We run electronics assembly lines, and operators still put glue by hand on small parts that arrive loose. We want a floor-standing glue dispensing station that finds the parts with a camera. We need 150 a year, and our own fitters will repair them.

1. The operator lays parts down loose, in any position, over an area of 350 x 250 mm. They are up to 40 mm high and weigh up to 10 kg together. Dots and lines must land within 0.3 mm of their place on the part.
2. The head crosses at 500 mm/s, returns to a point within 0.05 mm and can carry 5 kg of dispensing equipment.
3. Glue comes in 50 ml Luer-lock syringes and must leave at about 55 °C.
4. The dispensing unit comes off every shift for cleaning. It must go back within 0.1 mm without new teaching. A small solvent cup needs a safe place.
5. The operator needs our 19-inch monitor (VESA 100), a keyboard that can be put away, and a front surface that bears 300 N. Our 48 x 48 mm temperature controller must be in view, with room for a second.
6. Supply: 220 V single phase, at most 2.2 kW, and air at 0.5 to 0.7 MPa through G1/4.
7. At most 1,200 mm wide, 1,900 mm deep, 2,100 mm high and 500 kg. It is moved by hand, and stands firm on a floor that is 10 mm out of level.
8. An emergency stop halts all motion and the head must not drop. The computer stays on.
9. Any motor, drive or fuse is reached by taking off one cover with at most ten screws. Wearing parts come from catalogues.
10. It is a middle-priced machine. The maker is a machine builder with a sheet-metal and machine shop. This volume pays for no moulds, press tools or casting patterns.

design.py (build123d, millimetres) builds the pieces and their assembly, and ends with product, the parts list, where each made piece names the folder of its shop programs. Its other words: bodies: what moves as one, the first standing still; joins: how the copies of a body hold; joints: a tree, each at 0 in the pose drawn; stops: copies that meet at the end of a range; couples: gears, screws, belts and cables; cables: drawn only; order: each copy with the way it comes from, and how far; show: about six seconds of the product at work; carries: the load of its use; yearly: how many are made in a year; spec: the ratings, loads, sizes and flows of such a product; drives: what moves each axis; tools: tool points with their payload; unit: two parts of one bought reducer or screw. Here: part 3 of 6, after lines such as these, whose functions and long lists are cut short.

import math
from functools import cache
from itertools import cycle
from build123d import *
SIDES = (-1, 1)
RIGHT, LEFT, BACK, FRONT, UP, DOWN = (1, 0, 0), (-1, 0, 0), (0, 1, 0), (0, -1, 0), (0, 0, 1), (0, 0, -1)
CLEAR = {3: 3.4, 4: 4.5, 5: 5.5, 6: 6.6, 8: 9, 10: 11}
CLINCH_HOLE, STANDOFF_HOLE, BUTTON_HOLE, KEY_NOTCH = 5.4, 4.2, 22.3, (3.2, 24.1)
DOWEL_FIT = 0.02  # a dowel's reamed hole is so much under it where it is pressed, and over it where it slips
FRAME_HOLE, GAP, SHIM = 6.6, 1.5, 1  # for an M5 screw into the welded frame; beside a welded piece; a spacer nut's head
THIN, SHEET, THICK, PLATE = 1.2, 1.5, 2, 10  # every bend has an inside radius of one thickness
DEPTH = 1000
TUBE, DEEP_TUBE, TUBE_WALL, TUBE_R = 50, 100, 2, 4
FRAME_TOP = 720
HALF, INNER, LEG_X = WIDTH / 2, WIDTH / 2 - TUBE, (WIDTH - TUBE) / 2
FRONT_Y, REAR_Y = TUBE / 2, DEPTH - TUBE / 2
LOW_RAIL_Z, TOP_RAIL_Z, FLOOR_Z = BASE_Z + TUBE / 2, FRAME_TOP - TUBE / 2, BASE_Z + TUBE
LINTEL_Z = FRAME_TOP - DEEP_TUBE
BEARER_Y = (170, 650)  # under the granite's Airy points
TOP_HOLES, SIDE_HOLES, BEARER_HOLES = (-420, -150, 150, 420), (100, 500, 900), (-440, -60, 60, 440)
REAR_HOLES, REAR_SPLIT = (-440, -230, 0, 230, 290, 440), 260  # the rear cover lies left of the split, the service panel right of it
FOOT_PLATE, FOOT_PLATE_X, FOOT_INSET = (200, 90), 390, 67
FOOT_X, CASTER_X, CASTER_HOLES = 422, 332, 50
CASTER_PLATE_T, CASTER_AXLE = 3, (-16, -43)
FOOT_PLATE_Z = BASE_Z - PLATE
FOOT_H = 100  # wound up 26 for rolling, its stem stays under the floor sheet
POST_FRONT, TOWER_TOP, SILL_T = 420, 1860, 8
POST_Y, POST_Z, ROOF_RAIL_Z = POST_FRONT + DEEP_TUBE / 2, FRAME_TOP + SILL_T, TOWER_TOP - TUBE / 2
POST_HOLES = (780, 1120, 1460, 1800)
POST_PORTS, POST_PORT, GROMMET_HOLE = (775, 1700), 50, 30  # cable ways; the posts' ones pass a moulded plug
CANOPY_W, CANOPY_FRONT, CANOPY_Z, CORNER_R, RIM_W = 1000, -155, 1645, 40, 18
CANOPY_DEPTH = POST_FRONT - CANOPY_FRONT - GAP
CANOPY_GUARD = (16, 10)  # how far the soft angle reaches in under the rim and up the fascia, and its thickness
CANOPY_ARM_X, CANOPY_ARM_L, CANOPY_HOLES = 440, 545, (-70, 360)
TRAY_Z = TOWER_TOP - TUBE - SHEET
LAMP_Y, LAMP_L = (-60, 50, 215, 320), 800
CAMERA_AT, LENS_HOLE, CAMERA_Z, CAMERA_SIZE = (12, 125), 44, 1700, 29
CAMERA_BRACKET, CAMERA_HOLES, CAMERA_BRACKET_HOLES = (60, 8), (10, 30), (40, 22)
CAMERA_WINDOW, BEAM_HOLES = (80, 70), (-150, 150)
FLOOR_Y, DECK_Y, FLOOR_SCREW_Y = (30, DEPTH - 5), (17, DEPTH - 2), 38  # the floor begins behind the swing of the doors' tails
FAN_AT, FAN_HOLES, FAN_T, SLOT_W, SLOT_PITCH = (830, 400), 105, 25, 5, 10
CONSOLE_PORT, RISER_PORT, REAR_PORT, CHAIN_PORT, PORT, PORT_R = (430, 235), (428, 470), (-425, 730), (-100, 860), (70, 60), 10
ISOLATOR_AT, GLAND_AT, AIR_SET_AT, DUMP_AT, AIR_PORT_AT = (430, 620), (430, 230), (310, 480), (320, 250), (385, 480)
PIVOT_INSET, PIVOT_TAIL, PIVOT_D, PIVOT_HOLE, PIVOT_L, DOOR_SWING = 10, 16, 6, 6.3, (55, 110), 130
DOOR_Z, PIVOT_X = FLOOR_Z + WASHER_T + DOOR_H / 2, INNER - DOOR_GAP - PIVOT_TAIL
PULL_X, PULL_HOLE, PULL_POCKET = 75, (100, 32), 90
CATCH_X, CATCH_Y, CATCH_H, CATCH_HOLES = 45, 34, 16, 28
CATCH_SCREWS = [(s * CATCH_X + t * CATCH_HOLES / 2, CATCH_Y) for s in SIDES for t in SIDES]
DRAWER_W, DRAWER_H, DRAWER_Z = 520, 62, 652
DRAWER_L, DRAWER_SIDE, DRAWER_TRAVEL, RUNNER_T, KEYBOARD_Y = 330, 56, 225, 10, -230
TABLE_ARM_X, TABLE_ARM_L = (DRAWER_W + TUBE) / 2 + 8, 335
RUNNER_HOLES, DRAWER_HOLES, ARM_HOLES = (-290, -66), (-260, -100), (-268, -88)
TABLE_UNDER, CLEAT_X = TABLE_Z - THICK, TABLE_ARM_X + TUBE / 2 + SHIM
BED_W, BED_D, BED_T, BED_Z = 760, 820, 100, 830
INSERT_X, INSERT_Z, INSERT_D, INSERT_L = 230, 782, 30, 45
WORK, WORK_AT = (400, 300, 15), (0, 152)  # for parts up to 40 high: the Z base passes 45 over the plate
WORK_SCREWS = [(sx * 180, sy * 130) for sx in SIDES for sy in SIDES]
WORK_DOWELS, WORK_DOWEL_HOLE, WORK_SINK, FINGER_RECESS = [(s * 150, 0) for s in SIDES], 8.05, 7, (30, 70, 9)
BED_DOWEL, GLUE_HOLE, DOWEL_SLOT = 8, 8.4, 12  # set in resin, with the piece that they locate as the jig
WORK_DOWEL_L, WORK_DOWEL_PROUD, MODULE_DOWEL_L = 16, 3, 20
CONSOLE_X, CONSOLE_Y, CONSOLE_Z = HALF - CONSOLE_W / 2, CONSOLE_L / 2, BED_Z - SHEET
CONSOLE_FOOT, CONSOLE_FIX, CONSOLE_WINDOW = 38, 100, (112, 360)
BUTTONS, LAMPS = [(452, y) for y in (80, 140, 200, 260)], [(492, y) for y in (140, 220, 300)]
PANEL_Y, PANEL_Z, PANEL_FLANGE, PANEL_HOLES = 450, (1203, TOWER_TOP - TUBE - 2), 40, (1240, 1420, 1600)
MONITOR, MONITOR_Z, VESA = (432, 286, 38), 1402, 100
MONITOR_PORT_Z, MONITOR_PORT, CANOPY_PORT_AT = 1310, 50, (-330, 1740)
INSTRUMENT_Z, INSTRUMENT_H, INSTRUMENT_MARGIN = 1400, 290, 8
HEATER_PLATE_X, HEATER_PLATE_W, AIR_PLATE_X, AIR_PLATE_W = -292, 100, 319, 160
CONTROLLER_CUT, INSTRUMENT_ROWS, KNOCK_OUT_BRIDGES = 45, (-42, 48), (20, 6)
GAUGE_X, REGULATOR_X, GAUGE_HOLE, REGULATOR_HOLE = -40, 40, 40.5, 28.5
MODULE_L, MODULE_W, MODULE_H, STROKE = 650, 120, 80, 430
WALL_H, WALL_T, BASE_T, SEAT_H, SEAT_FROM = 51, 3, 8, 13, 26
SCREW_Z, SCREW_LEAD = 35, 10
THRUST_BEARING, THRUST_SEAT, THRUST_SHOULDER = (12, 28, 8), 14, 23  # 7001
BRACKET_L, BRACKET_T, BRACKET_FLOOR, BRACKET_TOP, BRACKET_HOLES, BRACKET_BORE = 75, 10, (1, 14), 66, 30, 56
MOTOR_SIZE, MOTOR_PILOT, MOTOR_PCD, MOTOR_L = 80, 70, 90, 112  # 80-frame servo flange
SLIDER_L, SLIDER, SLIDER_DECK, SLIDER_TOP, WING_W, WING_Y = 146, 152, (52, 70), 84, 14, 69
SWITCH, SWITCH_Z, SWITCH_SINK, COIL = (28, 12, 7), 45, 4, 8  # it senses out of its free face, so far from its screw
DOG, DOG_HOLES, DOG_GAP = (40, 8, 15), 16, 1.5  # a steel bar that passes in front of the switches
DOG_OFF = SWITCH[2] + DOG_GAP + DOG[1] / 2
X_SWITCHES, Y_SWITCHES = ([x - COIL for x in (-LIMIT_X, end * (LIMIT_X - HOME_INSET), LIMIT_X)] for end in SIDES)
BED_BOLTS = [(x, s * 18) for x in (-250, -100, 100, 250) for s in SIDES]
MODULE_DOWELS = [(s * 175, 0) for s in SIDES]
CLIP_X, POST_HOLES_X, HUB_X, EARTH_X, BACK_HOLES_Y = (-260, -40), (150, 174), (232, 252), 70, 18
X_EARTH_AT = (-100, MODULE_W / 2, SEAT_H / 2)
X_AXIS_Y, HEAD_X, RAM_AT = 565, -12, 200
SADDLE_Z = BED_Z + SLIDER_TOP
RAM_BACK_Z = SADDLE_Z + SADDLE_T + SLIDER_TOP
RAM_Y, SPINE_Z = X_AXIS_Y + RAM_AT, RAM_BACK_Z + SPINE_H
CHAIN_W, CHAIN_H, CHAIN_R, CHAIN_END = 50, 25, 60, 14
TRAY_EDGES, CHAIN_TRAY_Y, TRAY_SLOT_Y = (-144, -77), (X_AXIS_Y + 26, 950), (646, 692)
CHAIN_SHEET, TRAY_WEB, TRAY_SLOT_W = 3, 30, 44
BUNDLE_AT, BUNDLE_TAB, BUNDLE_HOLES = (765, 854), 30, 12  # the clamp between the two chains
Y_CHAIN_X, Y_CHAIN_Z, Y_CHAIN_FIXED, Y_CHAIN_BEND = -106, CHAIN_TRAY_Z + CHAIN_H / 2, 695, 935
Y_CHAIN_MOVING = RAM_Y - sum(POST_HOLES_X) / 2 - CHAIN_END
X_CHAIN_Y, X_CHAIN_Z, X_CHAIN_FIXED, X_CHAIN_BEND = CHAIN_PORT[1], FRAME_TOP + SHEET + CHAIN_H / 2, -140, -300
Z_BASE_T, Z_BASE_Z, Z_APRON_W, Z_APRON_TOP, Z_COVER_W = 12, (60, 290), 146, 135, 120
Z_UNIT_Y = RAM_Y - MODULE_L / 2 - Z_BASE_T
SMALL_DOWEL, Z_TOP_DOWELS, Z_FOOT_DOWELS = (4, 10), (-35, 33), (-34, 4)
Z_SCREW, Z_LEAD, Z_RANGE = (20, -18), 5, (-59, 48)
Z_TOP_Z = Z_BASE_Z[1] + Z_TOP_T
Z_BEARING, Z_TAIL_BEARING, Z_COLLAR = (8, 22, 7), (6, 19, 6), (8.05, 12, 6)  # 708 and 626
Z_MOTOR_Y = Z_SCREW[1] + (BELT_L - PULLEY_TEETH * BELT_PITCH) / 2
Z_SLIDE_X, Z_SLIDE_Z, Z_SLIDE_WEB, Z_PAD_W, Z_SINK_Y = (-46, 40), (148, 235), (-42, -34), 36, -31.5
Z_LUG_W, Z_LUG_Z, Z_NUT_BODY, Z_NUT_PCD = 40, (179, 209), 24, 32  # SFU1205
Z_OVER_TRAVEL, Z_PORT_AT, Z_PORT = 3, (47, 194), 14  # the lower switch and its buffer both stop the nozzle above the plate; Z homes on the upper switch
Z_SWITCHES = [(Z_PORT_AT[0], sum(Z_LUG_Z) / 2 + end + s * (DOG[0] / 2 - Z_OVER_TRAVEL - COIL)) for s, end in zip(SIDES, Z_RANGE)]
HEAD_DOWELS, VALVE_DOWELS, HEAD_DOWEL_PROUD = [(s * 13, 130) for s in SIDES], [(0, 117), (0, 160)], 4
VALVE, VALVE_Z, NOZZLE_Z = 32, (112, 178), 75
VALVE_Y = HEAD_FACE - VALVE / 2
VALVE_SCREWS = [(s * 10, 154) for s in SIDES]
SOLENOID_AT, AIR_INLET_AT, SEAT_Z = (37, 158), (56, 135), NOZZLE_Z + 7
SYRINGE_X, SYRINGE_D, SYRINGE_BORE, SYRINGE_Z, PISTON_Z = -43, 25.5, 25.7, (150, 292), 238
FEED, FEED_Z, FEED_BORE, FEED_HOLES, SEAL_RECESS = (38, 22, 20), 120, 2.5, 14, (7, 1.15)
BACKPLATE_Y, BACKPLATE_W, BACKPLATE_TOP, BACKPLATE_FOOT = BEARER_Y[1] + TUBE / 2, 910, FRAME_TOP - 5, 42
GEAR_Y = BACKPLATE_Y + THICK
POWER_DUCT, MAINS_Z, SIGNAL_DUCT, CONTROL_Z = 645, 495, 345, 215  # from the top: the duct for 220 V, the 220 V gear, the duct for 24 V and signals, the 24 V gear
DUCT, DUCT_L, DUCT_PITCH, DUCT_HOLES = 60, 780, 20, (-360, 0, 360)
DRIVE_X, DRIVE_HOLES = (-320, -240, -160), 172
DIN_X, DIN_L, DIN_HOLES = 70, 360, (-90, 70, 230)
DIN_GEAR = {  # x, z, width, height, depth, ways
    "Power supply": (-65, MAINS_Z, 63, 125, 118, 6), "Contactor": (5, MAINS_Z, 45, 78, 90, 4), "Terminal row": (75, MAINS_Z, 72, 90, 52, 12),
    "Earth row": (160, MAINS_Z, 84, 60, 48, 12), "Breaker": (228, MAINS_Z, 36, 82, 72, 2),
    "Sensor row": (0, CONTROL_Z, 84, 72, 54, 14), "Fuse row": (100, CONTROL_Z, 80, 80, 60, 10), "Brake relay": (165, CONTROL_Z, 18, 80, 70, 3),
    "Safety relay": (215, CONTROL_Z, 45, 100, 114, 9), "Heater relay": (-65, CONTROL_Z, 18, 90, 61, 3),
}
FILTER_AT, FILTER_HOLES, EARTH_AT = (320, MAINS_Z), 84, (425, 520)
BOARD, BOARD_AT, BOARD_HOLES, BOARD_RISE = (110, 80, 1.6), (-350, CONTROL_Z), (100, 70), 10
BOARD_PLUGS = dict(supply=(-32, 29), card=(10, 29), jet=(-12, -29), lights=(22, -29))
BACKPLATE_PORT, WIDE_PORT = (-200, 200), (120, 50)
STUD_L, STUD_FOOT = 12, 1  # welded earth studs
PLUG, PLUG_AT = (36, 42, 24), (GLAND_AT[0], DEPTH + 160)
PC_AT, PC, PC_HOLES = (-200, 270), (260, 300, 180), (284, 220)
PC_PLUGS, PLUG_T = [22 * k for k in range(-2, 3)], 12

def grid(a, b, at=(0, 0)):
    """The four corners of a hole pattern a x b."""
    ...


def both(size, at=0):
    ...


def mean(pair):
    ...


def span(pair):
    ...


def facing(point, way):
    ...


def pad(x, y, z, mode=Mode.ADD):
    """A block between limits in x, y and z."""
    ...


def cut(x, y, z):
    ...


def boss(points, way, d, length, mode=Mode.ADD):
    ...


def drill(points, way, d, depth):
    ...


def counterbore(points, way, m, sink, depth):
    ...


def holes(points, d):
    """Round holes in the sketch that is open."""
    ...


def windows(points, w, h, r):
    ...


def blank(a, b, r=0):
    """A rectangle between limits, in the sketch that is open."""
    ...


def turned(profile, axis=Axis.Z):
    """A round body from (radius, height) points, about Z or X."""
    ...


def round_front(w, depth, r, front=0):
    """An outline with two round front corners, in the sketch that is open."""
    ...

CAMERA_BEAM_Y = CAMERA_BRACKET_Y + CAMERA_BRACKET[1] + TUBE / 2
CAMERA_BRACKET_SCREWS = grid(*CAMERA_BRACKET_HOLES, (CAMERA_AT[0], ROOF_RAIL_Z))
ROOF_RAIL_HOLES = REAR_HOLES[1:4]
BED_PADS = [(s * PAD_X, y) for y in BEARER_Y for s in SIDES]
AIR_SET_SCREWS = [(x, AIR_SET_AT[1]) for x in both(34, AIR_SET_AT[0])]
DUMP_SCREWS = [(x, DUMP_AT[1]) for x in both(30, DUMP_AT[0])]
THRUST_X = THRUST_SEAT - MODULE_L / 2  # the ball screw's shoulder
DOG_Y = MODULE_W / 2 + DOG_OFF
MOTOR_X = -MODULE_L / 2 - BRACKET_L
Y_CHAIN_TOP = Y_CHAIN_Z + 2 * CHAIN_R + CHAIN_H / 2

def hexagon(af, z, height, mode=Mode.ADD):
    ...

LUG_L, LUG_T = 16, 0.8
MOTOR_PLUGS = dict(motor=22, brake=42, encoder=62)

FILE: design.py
@cache
def drag_chain(length, spread, with_bend):
    """From its end bracket at x = 0 along +x; the bend rises to z = 2 R. The bracket is tapped on its outer face, and each line is tied to its comb. A shelf parts the two layers."""
    count = round(length / 30)
    joints = [Pos(length * (k + 1) / count, 0) for k in range(count - 1)]
    links = [Pos(length * (k + 0.5) / count, 0) for k in range(count)]
    if with_bend:
        round_bend = lambda angle: Pos(length, CHAIN_R) * Rot(0, 0, angle) * Pos(0, -CHAIN_R)
        joints += [round_bend(30 * k) for k in range(6)]
        links += [round_bend(30 * k + 15) for k in range(6)]
    with BuildSketch(Plane.XZ) as band:
        if with_bend:
            with Locations((length, CHAIN_R)):
                Circle(CHAIN_R + CHAIN_H / 2)
                Circle(CHAIN_R - CHAIN_H / 2, mode=Mode.SUBTRACT)
                Rectangle(2 * CHAIN_R, 4 * CHAIN_R, align=(Align.MIN, Align.CENTER), mode=Mode.INTERSECT)
        blank((0, length), both(CHAIN_H))
        with Locations(*joints):
            Circle(3, mode=Mode.SUBTRACT)
            with Locations((0, -CHAIN_H / 2), (0, CHAIN_H / 2)):
                RegularPolygon(4.5, 4, mode=Mode.SUBTRACT)
    with BuildSketch(Plane.XZ) as bars:
        with Locations(*links):
            Rectangle(12, 1)
            with Locations((0, 1.9 - CHAIN_H / 2), (0, CHAIN_H / 2 - 1.9)):
                Rectangle(12, 2.8)
    with BuildPart() as chain:
        extrude(band.sketch, amount=CHAIN_W / 2, both=True)
        pad((0, 24), both(spread + 8), both(CHAIN_H))
        cut((0, length + 2 * CHAIN_R), both(38), (-CHAIN_R, 3 * CHAIN_R))
        extrude(bars.sketch, amount=19, both=True)
        with BuildSketch() as comb:
            blank((0, 12), both(38))
            with GridLocations(1, 7, 1, 5):
                Rectangle(16, 2.5, mode=Mode.SUBTRACT)
        extrude(comb.sketch, amount=0.8, both=True)
        drill([(CHAIN_END, y, -CHAIN_H / 2) for y in both(spread)], UP, 4, 11)
    return chain.part


@cache
def cable_clip():
    """Screwed down at the origin; its eye holds two cables."""
    with BuildPart() as clip:
        pad((-7, 10), both(12), (0, 2))
        with BuildSketch(Plane.XZ), Locations((18, 6)):
            SlotCenterToCenter(8, 12)
            SlotCenterToCenter(8, 8, mode=Mode.SUBTRACT)
        extrude(amount=6, both=True)
        pad((9, 18), both(12), (0, 2))
        drill([(0, 0, 0)], UP, CLEAR[5], 2)
    return clip.part


@cache
def bundle_clamp():
    """Screwed to the tray's web at x = 0; its rubber-lined jaws close round the leads."""
    middle = Y_CHAIN_X - TRAY_EDGES[0] - CHAIN_SHEET
    with BuildPart() as clamp:
        with BuildSketch(Plane.XZ):
            blank((0, middle + 23), both(2 * BUNDLE_HOLES), 2)
            windows([(middle, 0)], 36, 14, 2)
        extrude(amount=10, both=True)
        drill([(0, 0, z) for z in both(BUNDLE_HOLES)], RIGHT, 4, 11)
    return clamp.part


@cache
def valve_body():
    """The glue comes in at the left and runs down round the needle to the seat."""
    low, high = VALVE_Z
    with BuildPart() as body:
        with BuildSketch(Plane.XY.offset(low)):
            RectangleRounded(VALVE, VALVE, 3)
        extrude(amount=high - low - 14)
        boss([(0, 0, high - 14)], UP, 30, 14)
        turned([(0, NOZZLE_Z), (0.8, NOZZLE_Z), (3, NOZZLE_Z + 5), (6, NOZZLE_Z + 5), (6, low - 10), (11, low - 10), (11, low), (0, low)])
        pad((VALVE / 2, AIR_INLET_AT[0]), both(26), (122, SOLENOID_AT[1]))  # air manifold
        drill([(0, 0, NOZZLE_Z)], UP, 0.6, 7)
        drill([(0, 0, SEAT_Z)], UP, 5, FEED_Z - NOZZLE_Z - 4)
        drill([(0, 0, FEED_Z)], UP, 3.06, high)
        drill([(0, 0, high)], DOWN, 20.06, 12)
        drill([(0, 0, FEED_Z)], LEFT, FEED_BORE, VALVE)
        drill([(-VALVE / 2, y, FEED_Z) for y in both(FEED_HOLES)], RIGHT, 3, 9)
        drill([(x, -VALVE / 2, z) for x, z in VALVE_SCREWS], BACK, CLEAR[4], VALVE)
        drill([(x, VALVE / 2, z) for x, z in VALVE_DOWELS], FRONT, SMALL_DOWEL[0] + DOWEL_FIT, HEAD_DOWEL_PROUD + 1)
        drill([(x, -13, 146) for x in (28, 44)], BACK, 6, 3)
    return body.part


@cache
def valve_needle():
    top = VALVE_Z[1] - 1
    with BuildPart() as needle:
        turned([(0, SEAT_Z), (1.5, SEAT_Z), (1.5, top - 8), (10, top - 8), (10, top), (0, top)])
    return needle.part


@cache
def valve_knob():
    with BuildPart() as knob:
        turned([(0, 0), (11, 0), (11, 5), (17, 5), (17, 33), (15, 36), (0, 36)])
        with BuildSketch(Plane.XY.offset(14)), PolarLocations(17.4, 18):
            Circle(1.4)
        extrude(amount=22, mode=Mode.SUBTRACT)
    return knob.part


@cache
def valve_solenoid():
    with BuildPart() as solenoid:
        with BuildSketch():
            RectangleRounded(35, 26, 2)
        extrude(amount=42)
        pad((-10, 10), (-15, -13), (8, 32))
        boss([(0, 0, 42)], UP, 8, 5)
    return solenoid.part


@cache
def nozzle_heater():
    with BuildPart() as heater:
        turned([(6, 0), (10, 0), (13, 5), (13, 20), (6, 20)])
        boss([(0, -10, 13)], FRONT, 8, 9)
    return heater.part


@cache
def push_fitting():
    with BuildPart() as fitting:
        turned([(2, 0), (6, 0), (6, 13), (4.5, 13), (4.5, 15), (6, 15), (6, 17), (3.1, 17), (3.1, 4), (2, 4)])
    return fitting.part


LUER_Z = FEED_Z + FEED[2] / 2


@cache
def luer_adapter():
    with BuildPart() as adapter:
        turned([(0, -6), (3, -6), (3, 0), (3.9, 0), (3.9, 13), (0, 13)])
        hexagon(12, 0, 6)
        drill([(0, 0, -6)], UP, FEED_BORE, 19)
    return adapter.part


@cache
def syringe_barrel():
    low, high, r = *SYRINGE_Z, SYRINGE_D / 2
    tip = LUER_Z + 7
    with BuildPart() as barrel:
        turned([(3.9, tip), (5.5, tip), (5.5, low - 6), (r, low), (r, high), (r - 1.5, high), (r - 1.5, low + 1), (1.25, low - 5), (1.25, tip + 6), (3.9, tip + 6)])
        with BuildSketch(Plane.XY.offset(high - 3)):
            SlotOverall(40, SYRINGE_D + 1, rotation=90)
            Circle(r - 1.5, mode=Mode.SUBTRACT)
        extrude(amount=3)
    return barrel.part


@cache
def syringe_piston():
    r = SYRINGE_D / 2 - 1.5
    with BuildPart() as piston:
        turned([(0, 0), (r, 5), (r, 34), (r - 1, 34), (r - 1, 7), (0, 2)])
    return piston.part


@cache
def syringe_cap():
    r = SYRINGE_D / 2 - 1.5
    with BuildPart() as cap:
        turned([(1.2, -10), (r, -10), (r, 0), (r + 2, 0), (r + 2, 10), (6, 16), (3.5, 18), (3.5, 32), (1.2, 32)])
        with BuildSketch():
            SlotOverall(44, SYRINGE_D + 1, rotation=90)
            Circle(1.2, mode=Mode.SUBTRACT)
        extrude(amount=6)
    return cap.part


BED_TAPS = [(x, X_AXIS_Y + y) for x, y in BED_BOLTS] + [(WORK_AT[0] + x, WORK_AT[1] + y) for x, y in WORK_SCREWS]


@cache
def granite_bed():
    """Ground and drilled by the stone works, with bonded thread inserts."""
    with BuildPart() as bed:
        with BuildSketch():
            blank(both(BED_W), (0, BED_D))
        extrude(amount=-BED_T)
        chamfer(bed.edges(), 1.5)
        drill([(x, y, 0) for x, y in BED_TAPS], DOWN, 6, 18)
        drill([(WORK_AT[0] + x, WORK_AT[1] + y, 0) for x, y in WORK_DOWELS], DOWN, GLUE_HOLE, WORK_DOWEL_L - WORK_DOWEL_PROUD)
        drill([(x, X_AXIS_Y + y, 0) for x, y in MODULE_DOWELS], DOWN, GLUE_HOLE, MODULE_DOWEL_L - BASE_T)
        drill([(x, y, -BED_T) for x, y in BED_PADS], UP, 10, 26)
        for y, way in ((0, BACK), (BED_D, FRONT)):
            drill([(s * INSERT_X, y, INSERT_Z - BED_Z) for s in SIDES], way, INSERT_D + 0.2, INSERT_L)
    return bed.part


@cache
def levelling_foot():
    with BuildPart() as foot:
        turned([(0, 0), (35, 0), (35, 7), (30, 12), (12, 20), (8, 20), (8, FOOT_H), (0, FOOT_H)])
        hexagon(19, 20, 9)
    return foot.part

@cache
def caster_fork():
    with BuildPart() as fork:
        with BuildSketch():
            RectangleRounded(64, 64, 6)
            holes(grid(CASTER_HOLES, CASTER_HOLES), CLEAR[6])
        extrude(amount=-CASTER_PLATE_T)
        boss([(0, 0, -CASTER_PLATE_T)], DOWN, 52, 9)
        with BuildSketch(Plane.XZ):
            Polygon((24, -12), (-30, -12), (-28, -48), (-20, -53), (-8, -50), align=None)
        extrude(amount=18, both=True)
        cut((-50, 50), both(31), (-60, -15))
        boss([(CASTER_AXLE[0], -20, CASTER_AXLE[1])], BACK, 8, 40)
    return fork.part


@cache
def caster_wheel():
    with BuildPart() as wheel:
        turned([(4.05, -15), (21, -15), (25, -11), (25, 11), (21, 15), (4.05, 15)])
    return wheel.part


@cache
def recessed_pull():
    """Its rim lies on z = 0, with a cap at each end; two barbs spring out behind the sheet."""
    w, h = PULL_HOLE
    with BuildPart() as pull:
        with BuildSketch():
            RectangleRounded(w + 9, h + 10, 3)
        extrude(amount=2)
        with BuildSketch():
            RectangleRounded(w - 0.4, h - 0.4, 2)
        extrude(amount=-15)
        for s in SIDES:
            with BuildSketch(Plane.YZ):
                Polygon((s * (h / 2 - 0.5), -SHEET - 0.3), (s * (h / 2 + 0.8), -SHEET - 0.3), (s * (h / 2 - 0.5), -8), align=None)
            extrude(amount=15, both=True)
        with BuildSketch(Plane.XY.offset(2)):
            RectangleRounded(PULL_POCKET, h - 3.4, 1.5)
        extrude(amount=-15.5, mode=Mode.SUBTRACT)
        pad(both(w - 3), (h / 2 - 9, h / 2), (0, 2))
        for s in SIDES:
            cut(both(0.8, s * PULL_POCKET / 2), both(h + 10), (1.2, 2))
    return pull.part


@cache
def pivot_pin(length):
    """Dropped into its holes; it hangs by its head."""
    r = PIVOT_D / 2
    with BuildPart() as rod:
        turned([(0, -length), (r - 1, -length), (r, 2 - length), (r, 0), (5, 0), (5, 1.5), (4.5, 2), (0, 2)])
    return rod.part


@cache
def door_catch():
    with BuildPart() as catch:
        pad(both(42), (-10, 10), (-CATCH_H, 0))
        pad(both(30), (SHEET - CATCH_Y, 0), (-CATCH_H, -6))
        drill([(x, 0, 0) for x in both(CATCH_HOLES)], DOWN, CLEAR[4], CATCH_H)
    return catch.part


RUNNER_Y = (-328, -28)


@cache
def runner_outer():
    with BuildPart() as runner:
        pad((-7.5, 0), RUNNER_Y, both(27))
        cut((-7.5, -1.2), RUNNER_Y, both(24.6))
        drill([(0, y, 0) for y in RUNNER_HOLES], LEFT, CLEAR[4], 2)
    return runner.part


@cache
def runner_inner():
    with BuildPart() as runner:
        pad((-RUNNER_T, -7.8), RUNNER_Y, both(18))
        pad((-7.8, -4), RUNNER_Y, both(24.5))
        drill([(0, y, 0) for y in RUNNER_HOLES], LEFT, 10, RUNNER_T)
        drill([(0, y, 0) for y in DRAWER_HOLES], LEFT, 4, RUNNER_T)
    return runner.part


@cache
def keyboard():
    with BuildPart() as keys:
        with BuildSketch():
            RectangleRounded(380, 135, 6)
        extrude(amount=14)
        with BuildSketch(Plane.XY.offset(14)), Locations((-42, 0)), GridLocations(19, 19, 14, 6):
            Rectangle(16, 16)
        add(Compound([Solid.extrude(key, (0, 0, 6)) for key in keys.pending_faces]))
        pad((105, 175), (-45, 45), (14, 15))  # touch pad
    return keys.part


@cache
def monitor_case():
    w, h, t = MONITOR
    with BuildPart() as case:
        with BuildSketch(Plane.XZ):
            RectangleRounded(w - 60, h - 50, 20)
        extrude(amount=t - 16)
        with BuildSketch(Plane.XZ.offset(t - 16)):
            RectangleRounded(w, h, 4)
        extrude(amount=16)
        cut(both(408), (-t, 8 - t), both(255, 3))
        cut(both(w - 70), (8 - t, -12), both(h - 60))
        drill([(x, 0, z) for x, z in grid(VESA, VESA)], FRONT, 4, 10)
    return case.part


@cache
def slab(w, d, h, r=1):
    with BuildPart() as body:
        with BuildSketch():
            RectangleRounded(w, d, r)
        extrude(amount=h)
    return body.part


@cache
def temperature_controller():
    """Panel face at z = 0; its clips spring out behind the plate."""
    with BuildPart() as unit:
        pad(both(48), both(48), (0, 7))
        pad(both(44), both(44), (-70, 0))
        for s in SIDES:
            with BuildSketch(Plane.XZ):
                Polygon((s * 21, -SHEET), (s * 23, -SHEET), (s * 21, -12), align=None)
            extrude(amount=6, both=True)
        cut(both(41), both(41), (-67, -1))
        cut(both(40), (-6, 20), (6, 7))
        with BuildSketch(Plane.XY.offset(7)), Locations((0, -15)), GridLocations(10, 1, 4, 1):
            RectangleRounded(8, 7, 1)
        extrude(amount=1)
    return unit.part


@cache
def panel_part(head, high, neck, body, deep, key=0):
    """What goes through a panel at z = 0 on a threaded neck: a button, lamp, gauge or switch. key: the length of its lug for the cut-out's notch."""
    with BuildPart() as unit:
        turned([(0, -deep), (body / 2, -deep), (body / 2, -14), (neck / 2, -14), (neck / 2, 0), (head / 2, 0), (head / 2, high - 1), (head / 2 - 1, high),
            (head / 2 - 3, high), (head / 2 - 3, high - 2), (0, high - 2)])
        if key:
            pad(both(KEY_NOTCH[0] - 0.2), (0, KEY_NOTCH[1] - BUTTON_HOLE / 2 - 0.2), (-key, 0))
    return unit.part


@cache
def gauge_dial():
    with BuildPart() as dial:
        boss([(0, 0, 0)], UP, 39.8, 1)
        with BuildSketch(Plane.XY.offset(1)), Locations(Rot(0, 0, 135)):
            Polygon((-5, -1.2), (16, 0), (-5, 1.2), align=None)
            Circle(2.2)
        extrude(amount=0.6)
        with BuildSketch(Plane.XY.offset(1)):
            for ticks, length in ((11, 4), (21, 2)):
                with PolarLocations(19 - length / 2, ticks, -45, 270, endpoint=True):
                    Rectangle(length, 0.5)
        extrude(amount=-0.3, mode=Mode.SUBTRACT)
    return dial.part


@cache
def mushroom():
    with BuildPart() as head:
        turned([(0, 0), (10, 0), (10, 10), (19, 12), (19, 20), (15, 24), (0, 26)])
    return head.part


@cache
def isolator_handle():
    with BuildPart() as handle:
        boss([(0, 0, 0)], UP, 46, 8)
        pad(both(10), both(50), (8, 24))
    return handle.part


@cache
def regulator():
    with BuildPart() as unit:
        pad(both(40), both(40), (-52, -SHEET))
        boss([(0, 0, -SHEET)], UP, 28, 10)
        boss([(0, 0, 8)], UP, 26, 26)
        with BuildSketch(Plane.XY.offset(14)), PolarLocations(13.6, 12):
            Circle(1.6)
        extrude(amount=20, mode=Mode.SUBTRACT)
        boss([(x, 0, -52) for x in both(22)], DOWN, 12, 10)
    return unit.part


@cache
def canopy_guard():
    """A soft angle, glued round the canopy's lower edge and notched where it turns the corners; z = 0 is the rim's underside."""
    reach, t = CANOPY_GUARD
    with BuildPart() as guard:
        for inset, height in ((0, reach), (reach, -t)):
            with BuildSketch():
                round_front(CANOPY_W + 2 * t, CANOPY_DEPTH + t, CORNER_R + t, CANOPY_FRONT - t)
                with BuildSketch(mode=Mode.SUBTRACT):
                    round_front(CANOPY_W - 2 * inset, CANOPY_DEPTH + t, CORNER_R - inset, CANOPY_FRONT + inset)
            extrude(amount=height)
    return guard.part


@cache
def led_bar():
    with BuildPart() as bar:
        with BuildSketch():
            RectangleRounded(LAMP_L, 20, 2)
            holes([(x, 0) for x in both(LAMP_L - 20)], 4)
        extrude(amount=-10)
    return bar.part


@cache
def camera():
    with BuildPart() as body:
        with BuildSketch():
            RectangleRounded(CAMERA_SIZE, CAMERA_SIZE, 2)
        extrude(amount=42)
        drill([(0, 0, 0)], UP, 25.4, 5)  # C-mount
        drill([(0, CAMERA_SIZE / 2, z) for z in CAMERA_HOLES], FRONT, 3, 6)
        pad(both(14), (-10, 2), (42, 50))
    return body.part


@cache
def lens():
    with BuildPart() as barrel:
        turned([(0, 4), (12.7, 4), (12.7, 0), (14, 0), (14, -8), (17, -8), (17, -20), (16, -20), (16, -26), (17, -26), (17, -38), (19, -42), (19, -52), (16, -52),
            (14, -48), (0, -50)])
    return barrel.part


@cache
def fan():
    with BuildPart() as unit:
        with BuildSketch():
            RectangleRounded(120, 120, 6)
            holes([(0, 0)], 114)
            holes(grid(FAN_HOLES, FAN_HOLES), 4.4)
            Circle(22)
            with PolarLocations(39, 7):
                Rectangle(40, 14)
        extrude(amount=FAN_T)
    return unit.part


@cache
def industrial_pc():
    w, d, h = PC
    with BuildPart() as pc:
        pad(both(w), both(d), (0, h))
        cut(both(w - 3), both(d - 3), (1.5, h - 1.5))
        pad(both(w + 44), both(d - 40), (0, 1.5))
        drill([(x, y, 0) for x, y in grid(*PC_HOLES)], UP, CLEAR[4], 2)
        for k in range(6):
            cut((-100, 20), (-d / 2, 2 - d / 2), both(6, 50 + 16 * k))
        for x in PC_PLUGS:
            pad(both(18, x), (d / 2, d / 2 + PLUG_T), (40, 150))
    return pc.part


DRIVE_PLUGS = dict(mains=62, motor=31, safety=0, control=-31, encoder=-62)
DRIVE_DEPTH = 162


@cache
def servo_drive():
    with BuildPart() as drive:
        pad(both(45), (0, 150), both(160))
        cut(both(39), (20, 147), both(154))
        pad(both(45), (0, 3), both(184))
        drill([(0, 0, z) for z in both(DRIVE_HOLES)], BACK, CLEAR[4], 3)
        for z in DRIVE_PLUGS.values():
            pad(both(18), (150, DRIVE_DEPTH), both(26, z))
        for k in range(6):
            cut(both(30), both(6, 40 + 18 * k), both(160))
    return drive.part


@cache
def din_rail():
    with BuildPart() as rail:
        pad(both(DIN_L), (0, 7.5), both(27))
        pad(both(DIN_L), (6.5, 7.5), both(35))
        cut(both(DIN_L), (1, 7.5), both(25))
        drill([(x - DIN_X, 0, 0) for x in DIN_HOLES], BACK, CLEAR[4], 1)
    return rail.part


@cache
def din_device(w, h, depth, ways):
    """Clips over the lips of a 35 mm rail; leads go in from above and below, and their screws sit on the shoulders."""
    with BuildPart() as device:
        pad(both(w), (3, depth - 14), both(h))
        pad(both(w), (depth - 14, depth), both(0.55 * h))
        cut(both(w), (6.5, 7.5), both(35))
        cut(both(w), (3, 6.5), both(34))
        cut(both(w - 4), (12, depth - 24), both(h - 4))
        drill([((k + 0.5) * w / ways - w / 2, depth - 14, s * 0.39 * h) for k in range(ways) for s in SIDES], FRONT, 4.5, 4)
    return device.part


@cache
def wiring_duct():
    """Leads go in through the slots in its sides, or at its ends. The lid hooks behind a bead on each side."""
    with BuildPart() as duct:
        with BuildSketch(Plane.YZ):
            blank((0, DUCT), both(DUCT))
            blank((DUCT - 4, DUCT - 2), both(DUCT + 1.2))
            with BuildSketch(mode=Mode.SUBTRACT):
                blank((THICK, DUCT), both(DUCT - 2 * SHEET))
        extrude(amount=DUCT_L / 2, both=True)
        with BuildSketch(), Locations((0, DUCT / 2 + 7)), GridLocations(DUCT_PITCH, 1, DUCT_L // DUCT_PITCH, 1):
            Rectangle(DUCT_PITCH / 2, DUCT)
        extrude(amount=DUCT, both=True, mode=Mode.SUBTRACT)
        drill([(x, 0, 0) for x in DUCT_HOLES], BACK, CLEAR[4], THICK)
    return duct.part


@cache
def duct_lid():
    with BuildPart() as lid:
        with BuildSketch(Plane.YZ):
            blank((DUCT - 6, DUCT + SHEET), both(DUCT + 4))
            with BuildSketch(mode=Mode.SUBTRACT):
                blank((DUCT - 6, DUCT - 4), both(DUCT))
                blank((DUCT - 4, DUCT), both(DUCT + 1.4))
        extrude(amount=DUCT_L / 2, both=True)
    return lid.part


@cache
def mains_filter():
    with BuildPart() as unit:
        pad(both(52), (0, 32), both(68))
        pad(both(24), (0, 1.5), both(96))
        drill([(0, 0, z) for z in both(FILTER_HOLES)], BACK, CLEAR[4], 2)
    return unit.part


@cache
def air_set():
    with BuildPart() as unit:
        pad(both(50), (0, 50), both(40))
        boss([(0, 28, 20)], UP, 34, 45)
        boss([(0, 28, -20)], DOWN, 38, 85)
        boss([(0, 50, 0)], BACK, 40, 20)
        boss([(-40, 28, 0)], RIGHT, 16, 80)
        drill([(-40, 28, 0)], RIGHT, 13.2, 12)  # G1/4 inlet
        drill([(x - AIR_SET_AT[0], 0, 0) for x, z in AIR_SET_SCREWS], BACK, 4, 10)
    return unit.part


@cache
def dump_valve():
    with BuildPart() as unit:
        pad(both(44), (-30, 0), both(50))
        pad(both(30), (-28, -2), (-70, -25))
        boss([(-34, -15, 10)], RIGHT, 14, 68)
        drill([(x - DUMP_AT[0], 0, 0) for x, z in DUMP_SCREWS], FRONT, 4, 10)
    return unit.part


@cache
def sensor_hub():
    with BuildPart() as hub:
        with BuildSketch():
            RectangleRounded(28, 44, 3)
        extrude(amount=16)
        counterbore([(0, y, 16) for y in both(span(HUB_X))], DOWN, 5, 10, 16)
    return hub.part


# Places

def lying(point, x, z):
    return Plane(origin=point, x_dir=x, z_dir=z).location


def on_z(points, z, way=UP):
    return [facing((x, y, z), way) for x, y in points]


def on_y(points, y, way):
    return [facing((x, y, z), way) for x, z in points]


def on_x(points, x, way):
    return [facing((x, y, z), way) for y, z in points]


def on_sides(points, x, out=1):
    return [at for s in SIDES for at in on_x(points, s * x, (s * out, 0, 0))]


def placed(places, piece, frames=(Location(),)):
    return [frame * at * piece for frame in frames for at in places]


X_MODULE = Pos(0, X_AXIS_Y, BED_Z)
Y_MODULE = lying((HEAD_X, RAM_Y, RAM_BACK_Z), FRONT, DOWN)
MODULES = (X_MODULE, Y_MODULE)
SLIDERS = (X_MODULE * Pos(HEAD_X, 0, 0), Y_MODULE * Pos(RAM_AT, 0, 0))
MOTORS = (X_MODULE * lying((MOTOR_X, 0, SCREW_Z), DOWN, RIGHT), Y_MODULE * lying((MOTOR_X, 0, SCREW_Z), FRONT, RIGHT))
COUPLINGS = [m * lying((MOTOR_X + BRACKET_T + 1, 0, SCREW_Z), BACK, RIGHT) for m in MODULES]
SADDLE_AT = Pos(HEAD_X, X_AXIS_Y, SADDLE_Z)
Z_UNIT = Pos(HEAD_X, Z_UNIT_Y, BED_Z)
Z_MOTOR = Z_UNIT * Pos(Z_SCREW[0], Z_MOTOR_Y, Z_TOP_Z)
VALVE_AT, SYRINGE_AT = Z_UNIT * Pos(0, VALVE_Y, 0), Z_UNIT * Pos(SYRINGE_X, VALVE_Y, 0)
CONSOLES = (Pos(-CONSOLE_X, CONSOLE_Y, CONSOLE_Z) * Rot(0, 0, 180), Pos(CONSOLE_X, CONSOLE_Y, CONSOLE_Z))
FOOT_PLATES = [Pos(s * FOOT_PLATE_X, y, FOOT_PLATE_Z) * Rot(0, 0, 90 - 90 * s) for y in (FOOT_INSET, DEPTH - FOOT_INSET) for s in SIDES]
FOOT_AT, CASTER_AT = Pos(FOOT_X - FOOT_PLATE_X, 0, 0), Pos(CASTER_X - FOOT_PLATE_X, 0, 0)
RUNNERS = [Pos(s * DRAWER_W / 2, 0, TOP_RAIL_Z) * Rot(0, 90 - 90 * s, 0) for s in SIDES]
THRUST_BEARINGS = [facing((THRUST_X - k * THRUST_BEARING[2], 0, SCREW_Z), LEFT) for k in (0, 1)]
COLLAR_X = THRUST_X - 2 * THRUST_BEARING[2]
Z_BEARINGS = [Pos(*Z_SCREW, Z_BASE_Z[1] + k * Z_BEARING[2]) for k in (0, 1)]
Z_COLLAR_Z = Z_BASE_Z[1] + 2 * Z_BEARING[2]
SWITCHES = [*[m * lying((x, MODULE_W / 2, SWITCH_Z), RIGHT, BACK) for m, row in zip(MODULES, (X_SWITCHES, Y_SWITCHES)) for x in row],
    *[Z_UNIT * lying((x, 0, z), (0, 0, s), FRONT) for s, (x, z) in zip(SIDES, Z_SWITCHES)]]
DOGS = [*[at * lying((0, DOG_Y, SLIDER_DECK[0] - DOG[2] / 2), RIGHT, DOWN) for at in SLIDERS],
    Z_UNIT * lying((Z_SLIDE_X[1] + DOG[2] / 2, -DOG_OFF, mean(Z_LUG_Z)), UP, RIGHT)]
PLATE_FACE, REAR_FACE = PANEL_Y - SHEET, DEPTH + THIN
CONTROLLER_AT = lying((HEATER_PLATE_X, PLATE_FACE, INSTRUMENT_Z + INSTRUMENT_ROWS[0]), RIGHT, FRONT)
GAUGES, REGULATORS = ([lying((AIR_PLATE_X + x, PLATE_FACE, INSTRUMENT_Z + z), RIGHT, FRONT) for z in INSTRUMENT_ROWS] for x in (GAUGE_X, REGULATOR_X))
ISOLATOR = lying((ISOLATOR_AT[0], REAR_FACE, ISOLATOR_AT[1]), LEFT, BACK)
PIVOTS = [(s * PIVOT_X, PIVOT_INSET) for s in SIDES]
RUNNER_BRACKETS = [Pos(s * DRAWER_W / 2, mean(RUNNER_HOLES), FRAME_TOP - TUBE) * Rot(0, 0, 90 - 90 * s) for s in SIDES]
ARM_FEET = [(s * TABLE_ARM_X, y) for s in SIDES for y in ARM_HOLES]
WEB_X = HEAD_X + TRAY_EDGES[0] + CHAIN_SHEET
CHAIN_POST_Y = RAM_Y - mean(POST_HOLES_X)
BACK_X = HEAD_X - BACK_HOLES_Y
EARTH_POINTS = [lying((EARTH_AT[0], GEAR_Y, EARTH_AT[1]), UP, BACK), lying((BACK_X, RAM_Y - EARTH_X, SPINE_Z), FRONT, UP),
    X_MODULE * lying(X_EARTH_AT, LEFT, BACK)]
EARTH_STUDS = {
    "Leg-4": lying((INNER, REAR_Y, 300), UP, LEFT), "Front post-1": lying((-LEG_X, POST_FRONT + DEEP_TUBE, 770), RIGHT, BACK),
    "Monitor panel-1": lying((-380, PANEL_Y + SHEET, 1600), UP, BACK), "Service panel-1": lying((340, DEPTH, 590), UP, FRONT),
    **{f"Door-{k}": lying((s * 420, SHEET, DOOR_Z), DOWN, BACK) for k, s in enumerate(SIDES, 1)},
    "Chain tray-1": lying((WEB_X, 800, 910), DOWN, RIGHT),
}
STUD_LUGS = {host: at * Pos(0, 0, STUD_FOOT) for host, at in EARTH_STUDS.items()}


def along_rail(y, z):
    return on_z([(x, y) for x in TOP_HOLES], z)


def behind_rail(y, z, stations=REAR_HOLES):
    return on_y([(x, z) for x in stations], y, BACK)


def at_side(s, x, ys, zs, out=1):
    return on_x([(y, z) for y in ys for z in zs], s * x, (s * out, 0, 0))


# Rivet nuts, by the tube that they are set in
BASE_NUTS = {
    "Door sill-1": along_rail(FLOOR_SCREW_Y, FLOOR_Z), "Lintel-1": along_rail(FRONT_Y, FRAME_TOP),
    "Cross rail-1": along_rail(REAR_Y, FLOOR_Z) + behind_rail(DEPTH, LOW_RAIL_Z), "Cross rail-2": along_rail(REAR_Y, FRAME_TOP) + behind_rail(DEPTH, TOP_RAIL_Z),
    "Cross rail-3": along_rail(BEARER_Y[1], FLOOR_Z), "Bearer-2": behind_rail(BACKPLATE_Y, TOP_RAIL_Z, BEARER_HOLES),
    **{f"Lower side rail-{k}": at_side(s, HALF, SIDE_HOLES, [LOW_RAIL_Z]) for k, s in enumerate(SIDES, 1)},
    **{f"Upper side rail-{k}": at_side(s, HALF, SIDE_HOLES, [TOP_RAIL_Z]) + on_z([(s * LEG_X, y) for y in both(2 * CONSOLE_FIX, CONSOLE_Y)], FRAME_TOP)
        for k, s in enumerate(SIDES, 1)},
    **{f"Table arm-{k}": on_z([(s * TABLE_ARM_X, y) for y in ARM_HOLES], FRAME_TOP - TUBE, DOWN) for k, s in enumerate(SIDES, 1)},
}
SMALL_NUTS = {"Lintel-1": on_z(CATCH_SCREWS, LINTEL_Z, DOWN)}
CLEAT_NUTS = {f"Table arm-{k}": at_side(s, CLEAT_X - SHIM, ARM_HOLES, [TOP_RAIL_Z]) for k, s in enumerate(SIDES, 1)}
POST_NUTS = {f"Front post-{k}": at_side(s, INNER, [POST_Y], PANEL_HOLES, -1) for k, s in enumerate(SIDES, 1)}
TOWER_NUTS = {
    "Cross rail-4": along_rail(POST_FRONT + TUBE / 2, TOWER_TOP), "Cross rail-5": along_rail(REAR_Y, TOWER_TOP) + behind_rail(DEPTH, ROOF_RAIL_Z, ROOF_RAIL_HOLES),
    **{f"Front post-{k}": at_side(s, HALF, [POST_Y], POST_HOLES) for k, s in enumerate(SIDES, 1)},
    **{f"Rear post-{k}": at_side(s, HALF, [REAR_Y], POST_HOLES) + on_y([(s * LEG_X, z) for z in POST_HOLES], DEPTH, BACK) for k, s in enumerate(SIDES, 1)},
    **{f"Canopy arm-{k}": [facing((s * CANOPY_ARM_X, y, z), way) for z, way in ((TOWER_TOP, UP), (TOWER_TOP - TUBE, DOWN)) for y in CANOPY_HOLES]
        for k, s in enumerate(SIDES, 1)},
    "Camera beam-1": on_y(CAMERA_BRACKET_SCREWS, CAMERA_BEAM_Y - TUBE / 2, FRONT) + on_z([(x, CAMERA_BEAM_Y) for x in BEAM_HOLES], TOWER_TOP - TUBE, DOWN),
}
RIVET_NUTS = {"Base rivet nut": BASE_NUTS, "Small rivet nut": SMALL_NUTS, "Tower rivet nut": TOWER_NUTS, "Arm spacer nut": CLEAT_NUTS, "Post spacer nut": POST_NUTS}


def din_gear(name):
    x, z, *sizes = DIN_GEAR[name]
    return Pos(x, GEAR_Y, z) * din_device(*sizes)


def z_point(x, y, z):
    return [HEAD_X + x, Z_UNIT_Y + y, BED_Z + z]


# Cables and hoses

def cable(d, finish, *stops):
    """stops: a body's name, then the corners that ride on it. A corner is rounded to 3.2 diameters, or to its fourth number."""
    corners, body = [], "frame"
    for stop in stops:
        if isinstance(stop, str):
            body = stop
        else:
            corners.append((body, Vector(*stop[:3]), stop[3] if len(stop) > 3 else 3.2 * d))
    ways = [(b[1] - a[1]).normalized() for a, b in zip(corners, corners[1:])]
    through = []
    for (body, at, radius), before, after in zip(corners, ways[:1] + ways, ways + ways[-1:]):
        reach = radius * math.tan(math.radians(before.get_angle(after)) / 2)
        for point, way in ((at - before * reach, before), (at + after * reach, after)):
            if not through or (point - Vector(through[-1][1])).length > 0.5:
                through.append([body, [round(v, 2) for v in point], [round(v, 3) for v in way]])
    return {"d": d, "finish": finish, "through": through}


MAINS, SIGNAL, LOW_VOLTS, PLUS, EARTH, HOSE = "black rubber", "grey plastic", "#2450b4 plastic", "red plastic", "#7fb321 plastic", "white plastic"
ABOVE, BELOW = 1, -1
LANES = {duct: cycle([(GEAR_Y + 10 + 6.5 * k, duct + dz) for dz in (-3.5, 3.5, -10.5, 10.5) for k in range(7)]) for duct in (POWER_DUCT, SIGNAL_DUCT)}
EDGE_X = INNER - 7  # past the backplate's edge


def beside(duct, z):
    """The level just outside a duct, on the side where z lies."""
    return duct + math.copysign(DUCT / 2 + 20, z - duct)


def ducted(duct, start, end):
    """From the corners of start along the next lane of a duct, and on through those of end; in and out by the nearest slot, or by the duct's end."""
    y, z = next(LANES[duct])

    def way_in(x, _, level, *radius):
        slot = DUCT_PITCH * round(x / DUCT_PITCH)
        return [(x, y, z)] if abs(x) > DUCT_L / 2 else [(slot, y, beside(duct, level)), (slot, y, z)]
    return [*start, *way_in(*start[-1]), *way_in(*end[0])[::-1], *end]


def terminal(name, way, row=ABOVE):
    """Out of a device on a rail. A lead of several cores is drawn to the first of its ways"""
    x, z, w, h, depth, ways = DIN_GEAR[name]
    return [(x + (way + 0.5) * w / ways - w / 2, GEAR_Y + depth / 2, z + row * (h / 2 + out)) for out in (0, 12)]


def filter_terminal(row):
    return [(FILTER_AT[0] - 18, GEAR_Y + 18, FILTER_AT[1] + row * (34 + out)) for out in (0, 24)]


def jumper(a, b):
    """Between the lower terminals of two neighbours."""
    return [a[0], (*a[0][:2], MAINS_Z - 80), (*b[0][:2], MAINS_Z - 80), b[0]]


def drive_plug(axis, plug, dx=0):
    """Out of a drive, and up to the level of the power duct or down to that of the signal duct."""
    x, y, z = DRIVE_X["xyz".index(axis)] + dx, GEAR_Y + DRIVE_DEPTH, DRIVE_PLUGS[plug]
    room, duct = 42 - abs(z) / 4, POWER_DUCT if z > 0 else SIGNAL_DUCT
    return [(x, y, MAINS_Z + z), (x, y + room, MAINS_Z + z), (x, y + room, beside(duct, MAINS_Z))]


def board_plug(name):
    x, z = BOARD_AT[0] - BOARD_PLUGS[name][0], BOARD_AT[1] + BOARD_PLUGS[name][1]
    y, room = GEAR_Y + BOARD_RISE + BOARD[2] + 8, 18 if z > BOARD_AT[1] else 28
    return [(x, y, z), (x, y + room, z), (x, y + room, BOARD_AT[1] + 58)]


def pc_plug(k, z):
    return PC_AT[0] + PC_PLUGS[k], PC_AT[1] + PC[1] / 2 + PLUG_T, z


def from_card(k, dz=0):
    """From the PC's motion card through the backplate's port."""
    x, y, z = pc_plug(k, BACKPLATE_PORT[1] + dz)
    return [(x, y, z), (x, GEAR_Y + 33, z), (x, GEAR_Y + 33, z + 45)]


def at_back(point, dx=0, dz=0, room=24):
    """The last two corners, into a plug that faces the rear."""
    x, y, z = point
    return [(x + dx, y + room, z + dz), (x + dx, y, z + dz)]


POST_PLACES = [(11 * math.cos(math.radians(60 * k)), 11 * math.sin(math.radians(60 * k))) for k in range(6)] + [(0, 0)]


def up_post(s, place, level=LINTEL_Z):
    """Through the deck, in at the post's lower port and out at its upper one, behind the monitor panel."""
    dy, dz = POST_PLACES[place]
    x, y, (low, high) = s * (RISER_PORT[0] + dz), POST_Y + dy, POST_PORTS
    return [(x, y, level), (x, y, low + dz), (s * (LEG_X - dz), y, low + dz), (s * (LEG_X - dz), y, high - dz), (s * (INNER - 50 + dz), y, high - dz)]


def to_left_post(place, duct):
    level = duct + POST_PLACES[place][0]
    return [(-EDGE_X, POST_Y + 90, level), *up_post(-1, place, level)]


def into_canopy(dx):
    x, z = CANOPY_PORT_AT
    return [(x + dx, POST_Y + 15, z), (x + dx, POST_FRONT - 30, z)]


CHAIN_PLACES = [(7 * k, 4) for k in range(-2, 3)] + [(6 * k + 3, -4) for k in range(-3, 3)]


def through_x_chain(place, level):
    """Up from a level in the cabinet into the X chain, and round its bend."""
    side, out = CHAIN_PLACES[place]
    y, r, rise, low = X_CHAIN_Y + side, CHAIN_R + out, CHAIN_PORT[0] - 8 + out, X_CHAIN_Z - out
    return [(rise, y, level), (rise, y, low), (X_CHAIN_BEND - r, y, low, r), (X_CHAIN_BEND - r, y, low + 2 * r, r),
            "carriage", (HEAD_X + Y_CHAIN_X + side, y, low + 2 * r)]


def through_chains(place, level):
    """From the X chain forward through the clamp under the tray, up through its grommet and round the Y chain."""
    side, out = CHAIN_PLACES[place]
    x, y, r, low = HEAD_X + Y_CHAIN_X + side, mean(TRAY_SLOT_Y) - out, CHAIN_R + out, Y_CHAIN_Z - out
    return [*through_x_chain(place, level), (x, y, X_CHAIN_Z - out + 2 * r), (x, y, low), (x, Y_CHAIN_BEND + r, low, r), (x, Y_CHAIN_BEND + r, low + 2 * r, r),
            "ram", (x, Y_CHAIN_MOVING - 28, low + 2 * r)]


def to_ram(duct, start, place):
    return ducted(duct, start, through_chains(place, beside(duct, MAINS_Z)))


def along_ram(dx, plug):
    """Back through the two clips to the Y motor."""
    x, y, z, plug_z = HEAD_X + dx, RAM_Y - MOTOR_X + MOTOR_PLUGS[plug], SPINE_Z + 6, RAM_BACK_Z - SCREW_Z + MOTOR_SIZE / 2 + 9
    return [(x, Y_CHAIN_MOVING - 28 - dx, Y_CHAIN_TOP - 8), (x, Y_CHAIN_FIXED, z), (x, y, z), (x, y, plug_z)]


REAR_PLACES = [(REAR_PORT[0] + dx, REAR_PORT[1] + dy) for dx in (14, -14) for dy in (-14, 0, 14)]


def down_rear_port(place, z):
    return [(*REAR_PLACES[place], z), (*REAR_PLACES[place], FRAME_TOP - 30)]


def from_x_motor(plug):
    return at_back((MOTOR_X - MOTOR_PLUGS[plug], X_AXIS_Y + MOTOR_SIZE / 2 + 9, BED_Z + SCREW_Z), room=30)[::-1]


def to_fan(s, dy):
    return [(s * x, FAN_AT[0] + dy, FAN_AT[1] + 52) for x in (EDGE_X, HALF - FAN_T)]


def to_lug(at):
    """The last three corners, into an earth lug's barrel."""
    return [tuple((at * Pos(x, 0, z)).position) for x, z in ((40, 40), (40, 2.5), (LUG_L, 2.5))]


def to_door(s):
    """Hangs in a loop, so that the door can swing."""
    door, body = ("Door-1", "left door") if s < 0 else ("Door-2", "right door")
    return [(s * EDGE_X, 130, POWER_DUCT), (s * (INNER - 30), 120, 190), body, (s * 420, 40, 190), *to_lug(STUD_LUGS[door])]


def from_x_switch(k):
    """Down from under the switch, and along the bed to the deck's rear port."""
    x, y, z = X_SWITCHES[k] - COIL, X_AXIS_Y + (MODULE_W + SWITCH[2]) / 2, BED_Z + 1.5
    return [(x, y, BED_Z + SWITCH_Z - SWITCH[1] / 2), (x, y, z), (x, REAR_PLACES[k][1], z), *down_rear_port(k, z)]


def y_switch_lead(x, k):
    """From the hub down the ram's left wall and along it."""
    wall, y, z = HEAD_X - (MODULE_W + SWITCH[2]) / 2, HUB[1] + 12 - 6 * k, RAM_BACK_Z - 14 - 4 * k
    return [(HUB[0] - 14, y, HUB[2]), (wall, y, HUB[2]), (wall, y, z), (wall, RAM_Y - x + COIL, z), (wall, RAM_Y - x + COIL, RAM_BACK_Z - SWITCH_Z + SWITCH[1] / 2)]


def on_unit(*corners):
    """Corners given on the Z unit."""
    return [stop if isinstance(stop, str) else (*z_point(*stop[:3]), *stop[3:]) for stop in corners]


def z_switch_lead(s, x, z):
    """From the hub through the Z base's port, and along its face behind the dog."""
    y, level, face = HUB[1] + 4 * s, Z_PORT_AT[1] + 2 * s, -SWITCH[2] / 2
    return [(HUB[0] + 14, y, HUB[2]), (HEAD_X + x, y, HUB[2]),
            *on_unit((x, 64, HUB[2] - BED_Z), (x, 34, level), (x, face, level), (x, face, z - s * SWITCH[0] / 2))]


def regulator_port(row, s):
    return AIR_PLATE_X + REGULATOR_X + 11 * s, PLATE_FACE + 62, INSTRUMENT_Z + INSTRUMENT_ROWS[row]


def air_to_chain(row, place):
    """From a regulator's outlet down the right post, and back to the X chain."""
    x, y, z = EDGE_X + 7 * row, X_CHAIN_Y + CHAIN_PLACES[place][0], LINTEL_Z - 30
    return [*at_back(regulator_port(row, -1), room=30)[::-1], *up_post(1, 2 + 2 * row, z)[::-1], (x, BEARER_Y[1] - 60, z), (x, y, z), *through_chains(place, z)]


HUB = (BACK_X, RAM_Y - mean(HUB_X), SPINE_Z + 8)
BENCH = [(x, y, CONSOLE_Z - depth) for points, depth in ((BUTTONS, 45 - SHEET), (LAMPS[::-1], 28 - SHEET)) for x, y in points]
CONTROLLER_BACK = (HEATER_PLATE_X, PLATE_FACE + 70, INSTRUMENT_Z + INSTRUMENT_ROWS[0])
LAMP_Z, AIR_Y, ISOLATOR_BACK = TRAY_Z - 5, REAR_FACE + 28, (ISOLATOR_AT[0], REAR_FACE - 56, ISOLATOR_AT[1])
CORD = [(*PLUG_AT, PLUG[2] / 2), *[(GLAND_AT[0], DEPTH + y, z, 26) for y, z in ((70, PLUG[2] / 2), (70, GLAND_AT[1]), (-90, GLAND_AT[1]))]]

# Rails
#   220 V, 10 A: plug, cord 3 x 1.5, main switch, breaker C10, filter, terminal row. Each way of that row has L, N and PE, and each 220 V lead three cores.
#     Ways 7 to 11 stay live: contactor, 24 V supply, monitor, PC, and the feed. Ways 0 to 4 hang behind both poles of the contactor: the three drives, a spare, and the feed.
#   24 V, 10 A, from the DIN supply by the fuse row, a fuse and 0 V in each way: safety relay, interface board, two fans, temperature controller, sensor row, heater relay (6 A in all).
#   Earth: the cord's green and yellow core goes straight to way 11 of the earth row, which shares its rail with the terminal row's PE clamps.
#     Ways 0 to 9 have a wire each to ram, chain tray, X base, tower, monitor panel, both doors, base frame, service panel and backplate.
#   Air, 0.5 to 0.7 MPa: filter regulator, dump valve, one regulator and gauge each for the valve and the syringe.
# Drivers and inputs
#   X, Y and Z motors: one drive each (2.6 A, 7.8 A peak) by a 4 x 0.75 lead; each encoder by a screened lead to its drive; pulses from the PC's motion card.
#   Z brake: a 2 x 0.5 lead of its own from the brake relay, whose coil hangs on the Z drive's brake output. It falls in whenever that drive is off or trips.
#   Jet solenoid and lights: the two channels of the interface board. The solenoid's pair runs in the sensor lead.
#   X switches: sensor row, ways 0 to 2. Y and Z switches and the solenoid: sensor hub, sensor lead 10 x 0.25, ways 3 to 8. From there to the motion card, as the buttons and lamps.
#   Nozzle heater: fuse row, way 7 (3.15 A), through the solid-state heater relay, whose input hangs on the temperature controller's pulse output.
#     The PT100's three cores pass from the heater's lead to the controller's by ways 9, 11 and 12 of the sensor row.
#   Camera: the PC's PoE port. Fans: fuse row.
# Stop circuit, category 1
#   The emergency stop's two contacts open the safety relay. Its instant contacts give the quick stop to all three drives, halt the motion card and vent the dump valve.
#   The Z drive closes its brake at standstill, and is set to hold its torque for 0.15 s more.
#   0.3 s after the instant contacts, the delayed ones open both STO channels of each drive, the contactor and the brake's 24 V. PC, monitor and lights stay on.
#   The button in front of the emergency stop resets the relay through the contactor's mirror contact, so that a welded contactor bars the restart.
POWER_PATCHES = [
    (at_back(ISOLATOR_BACK, dz=5, room=-65)[::-1], terminal("Breaker", 1)),
    (filter_terminal(ABOVE), terminal("Terminal row", 11)),
    (terminal("Terminal row", 7), terminal("Contactor", 1)),
    (terminal("Terminal row", 8), terminal("Power supply", 1)),
    *[(terminal("Terminal row", k), drive_plug(axis, "mains", -4)) for k, axis in enumerate("xyz")],
]
SIGNAL_PATCHES = [
    (4, LOW_VOLTS, terminal("Power supply", 4, BELOW), terminal("Fuse row", 0)),
    (4, LOW_VOLTS, terminal("Fuse row", 1), terminal("Safety relay", 0)),
    (4, LOW_VOLTS, terminal("Fuse row", 2), board_plug("supply")),
    (4, LOW_VOLTS, terminal("Fuse row", 6), terminal("Sensor row", 13)),
    (4, LOW_VOLTS, board_plug("jet"), terminal("Sensor row", 8)),
    (5, LOW_VOLTS, terminal("Safety relay", 2), terminal("Contactor", 0, BELOW)),  # coil and mirror contact
    *[(5, SIGNAL, terminal("Safety relay", k), drive_plug(axis, "safety", 6)) for k, axis in enumerate("xyz", 4)],  # quick stop and STO
    (4, SIGNAL, terminal("Safety relay", 7), from_card(3, 8)),
    (4, LOW_VOLTS, terminal("Safety relay", 8), terminal("Brake relay", 1)),
    (4, SIGNAL, drive_plug("z", "control", 6), terminal("Brake relay", 0)),
    *[(5, SIGNAL, from_card(k), drive_plug(axis, "control")) for k, axis in zip((0, 4, 1), "xyz")],
    (5, SIGNAL, from_card(2), board_plug("card")),
    (6, SIGNAL, from_card(3, -8), terminal("Sensor row", 10)),
]
EARTH_WAYS = [  # where each way of the earth row leads
    [*through_chains(10, beside(POWER_DUCT, MAINS_Z)), (BACK_X - 8, Y_CHAIN_MOVING - 28, Y_CHAIN_TOP - 12),
        *[(BACK_X, RAM_Y - EARTH_X - y, SPINE_Z + z) for y, z in ((55, 12), (32, 2.5), (LUG_L, 2.5))]],
    [*through_x_chain(9, beside(POWER_DUCT, MAINS_Z)), *to_lug(STUD_LUGS["Chain tray-1"])],
    [*down_rear_port(3, BED_Z + X_EARTH_AT[2])[::-1], *to_lug(EARTH_POINTS[2])],
    [*down_rear_port(4, 770)[::-1], *to_lug(STUD_LUGS["Front post-1"])],
    [*to_left_post(6, POWER_DUCT), *to_lug(STUD_LUGS["Monitor panel-1"])],
    *[to_door(s) for s in SIDES],
    *[[(x, DEPTH - 70, POWER_DUCT), *to_lug(STUD_LUGS[host])] for x, host in ((455, "Leg-4"), (400, "Service panel-1"))],
    to_lug(EARTH_POINTS[0]),
]
CABLES = [
    cable(8, MAINS, *CORD, *at_back(ISOLATOR_BACK, dz=-5, room=-35)),
    cable(6, MAINS, *jumper(terminal("Breaker", 1, BELOW), filter_terminal(BELOW))),
    cable(6, MAINS, *jumper(terminal("Contactor", 1, BELOW), terminal("Terminal row", 4, BELOW))),
    *[cable(6, MAINS, *ducted(POWER_DUCT, a, b[::-1])) for a, b in POWER_PATCHES],
    *[cable(d, finish, *ducted(SIGNAL_DUCT, a, b[::-1])) for d, finish, a, b in SIGNAL_PATCHES],
    cable(6, MAINS, *ducted(POWER_DUCT, terminal("Terminal row", 10), [(-EDGE_X, POST_Y + 60, POWER_DUCT), (-EDGE_X, POST_Y + 40, 240), *at_back(pc_plug(2, 240), room=60)])),
    *[cable(2, finish, *ducted(SIGNAL_DUCT, terminal("Fuse row", way), to_fan(s, dy))) for way, s in enumerate(SIDES, 3) for finish, dy in ((PLUS, 40), (LOW_VOLTS, 36))],
    cable(4, LOW_VOLTS, *ducted(SIGNAL_DUCT, terminal("Safety relay", 3),
          [(410, DEPTH - 70, SIGNAL_DUCT), *at_back((DUMP_AT[0], DEPTH - 28, DUMP_AT[1] - 50), room=-42)])),

    # earth: the cord's core, which leaves its sheath under the main switch, and the bonding wires
    cable(3, EARTH, *ducted(POWER_DUCT, [*CORD, (GLAND_AT[0], DEPTH - 90, ISOLATOR_AT[1] - 80), (410, DEPTH - 150, POWER_DUCT)], terminal("Earth row", 11)[::-1])),
    *[cable(3, EARTH, *ducted(POWER_DUCT, terminal("Earth row", way), corners)) for way, corners in enumerate(EARTH_WAYS)],
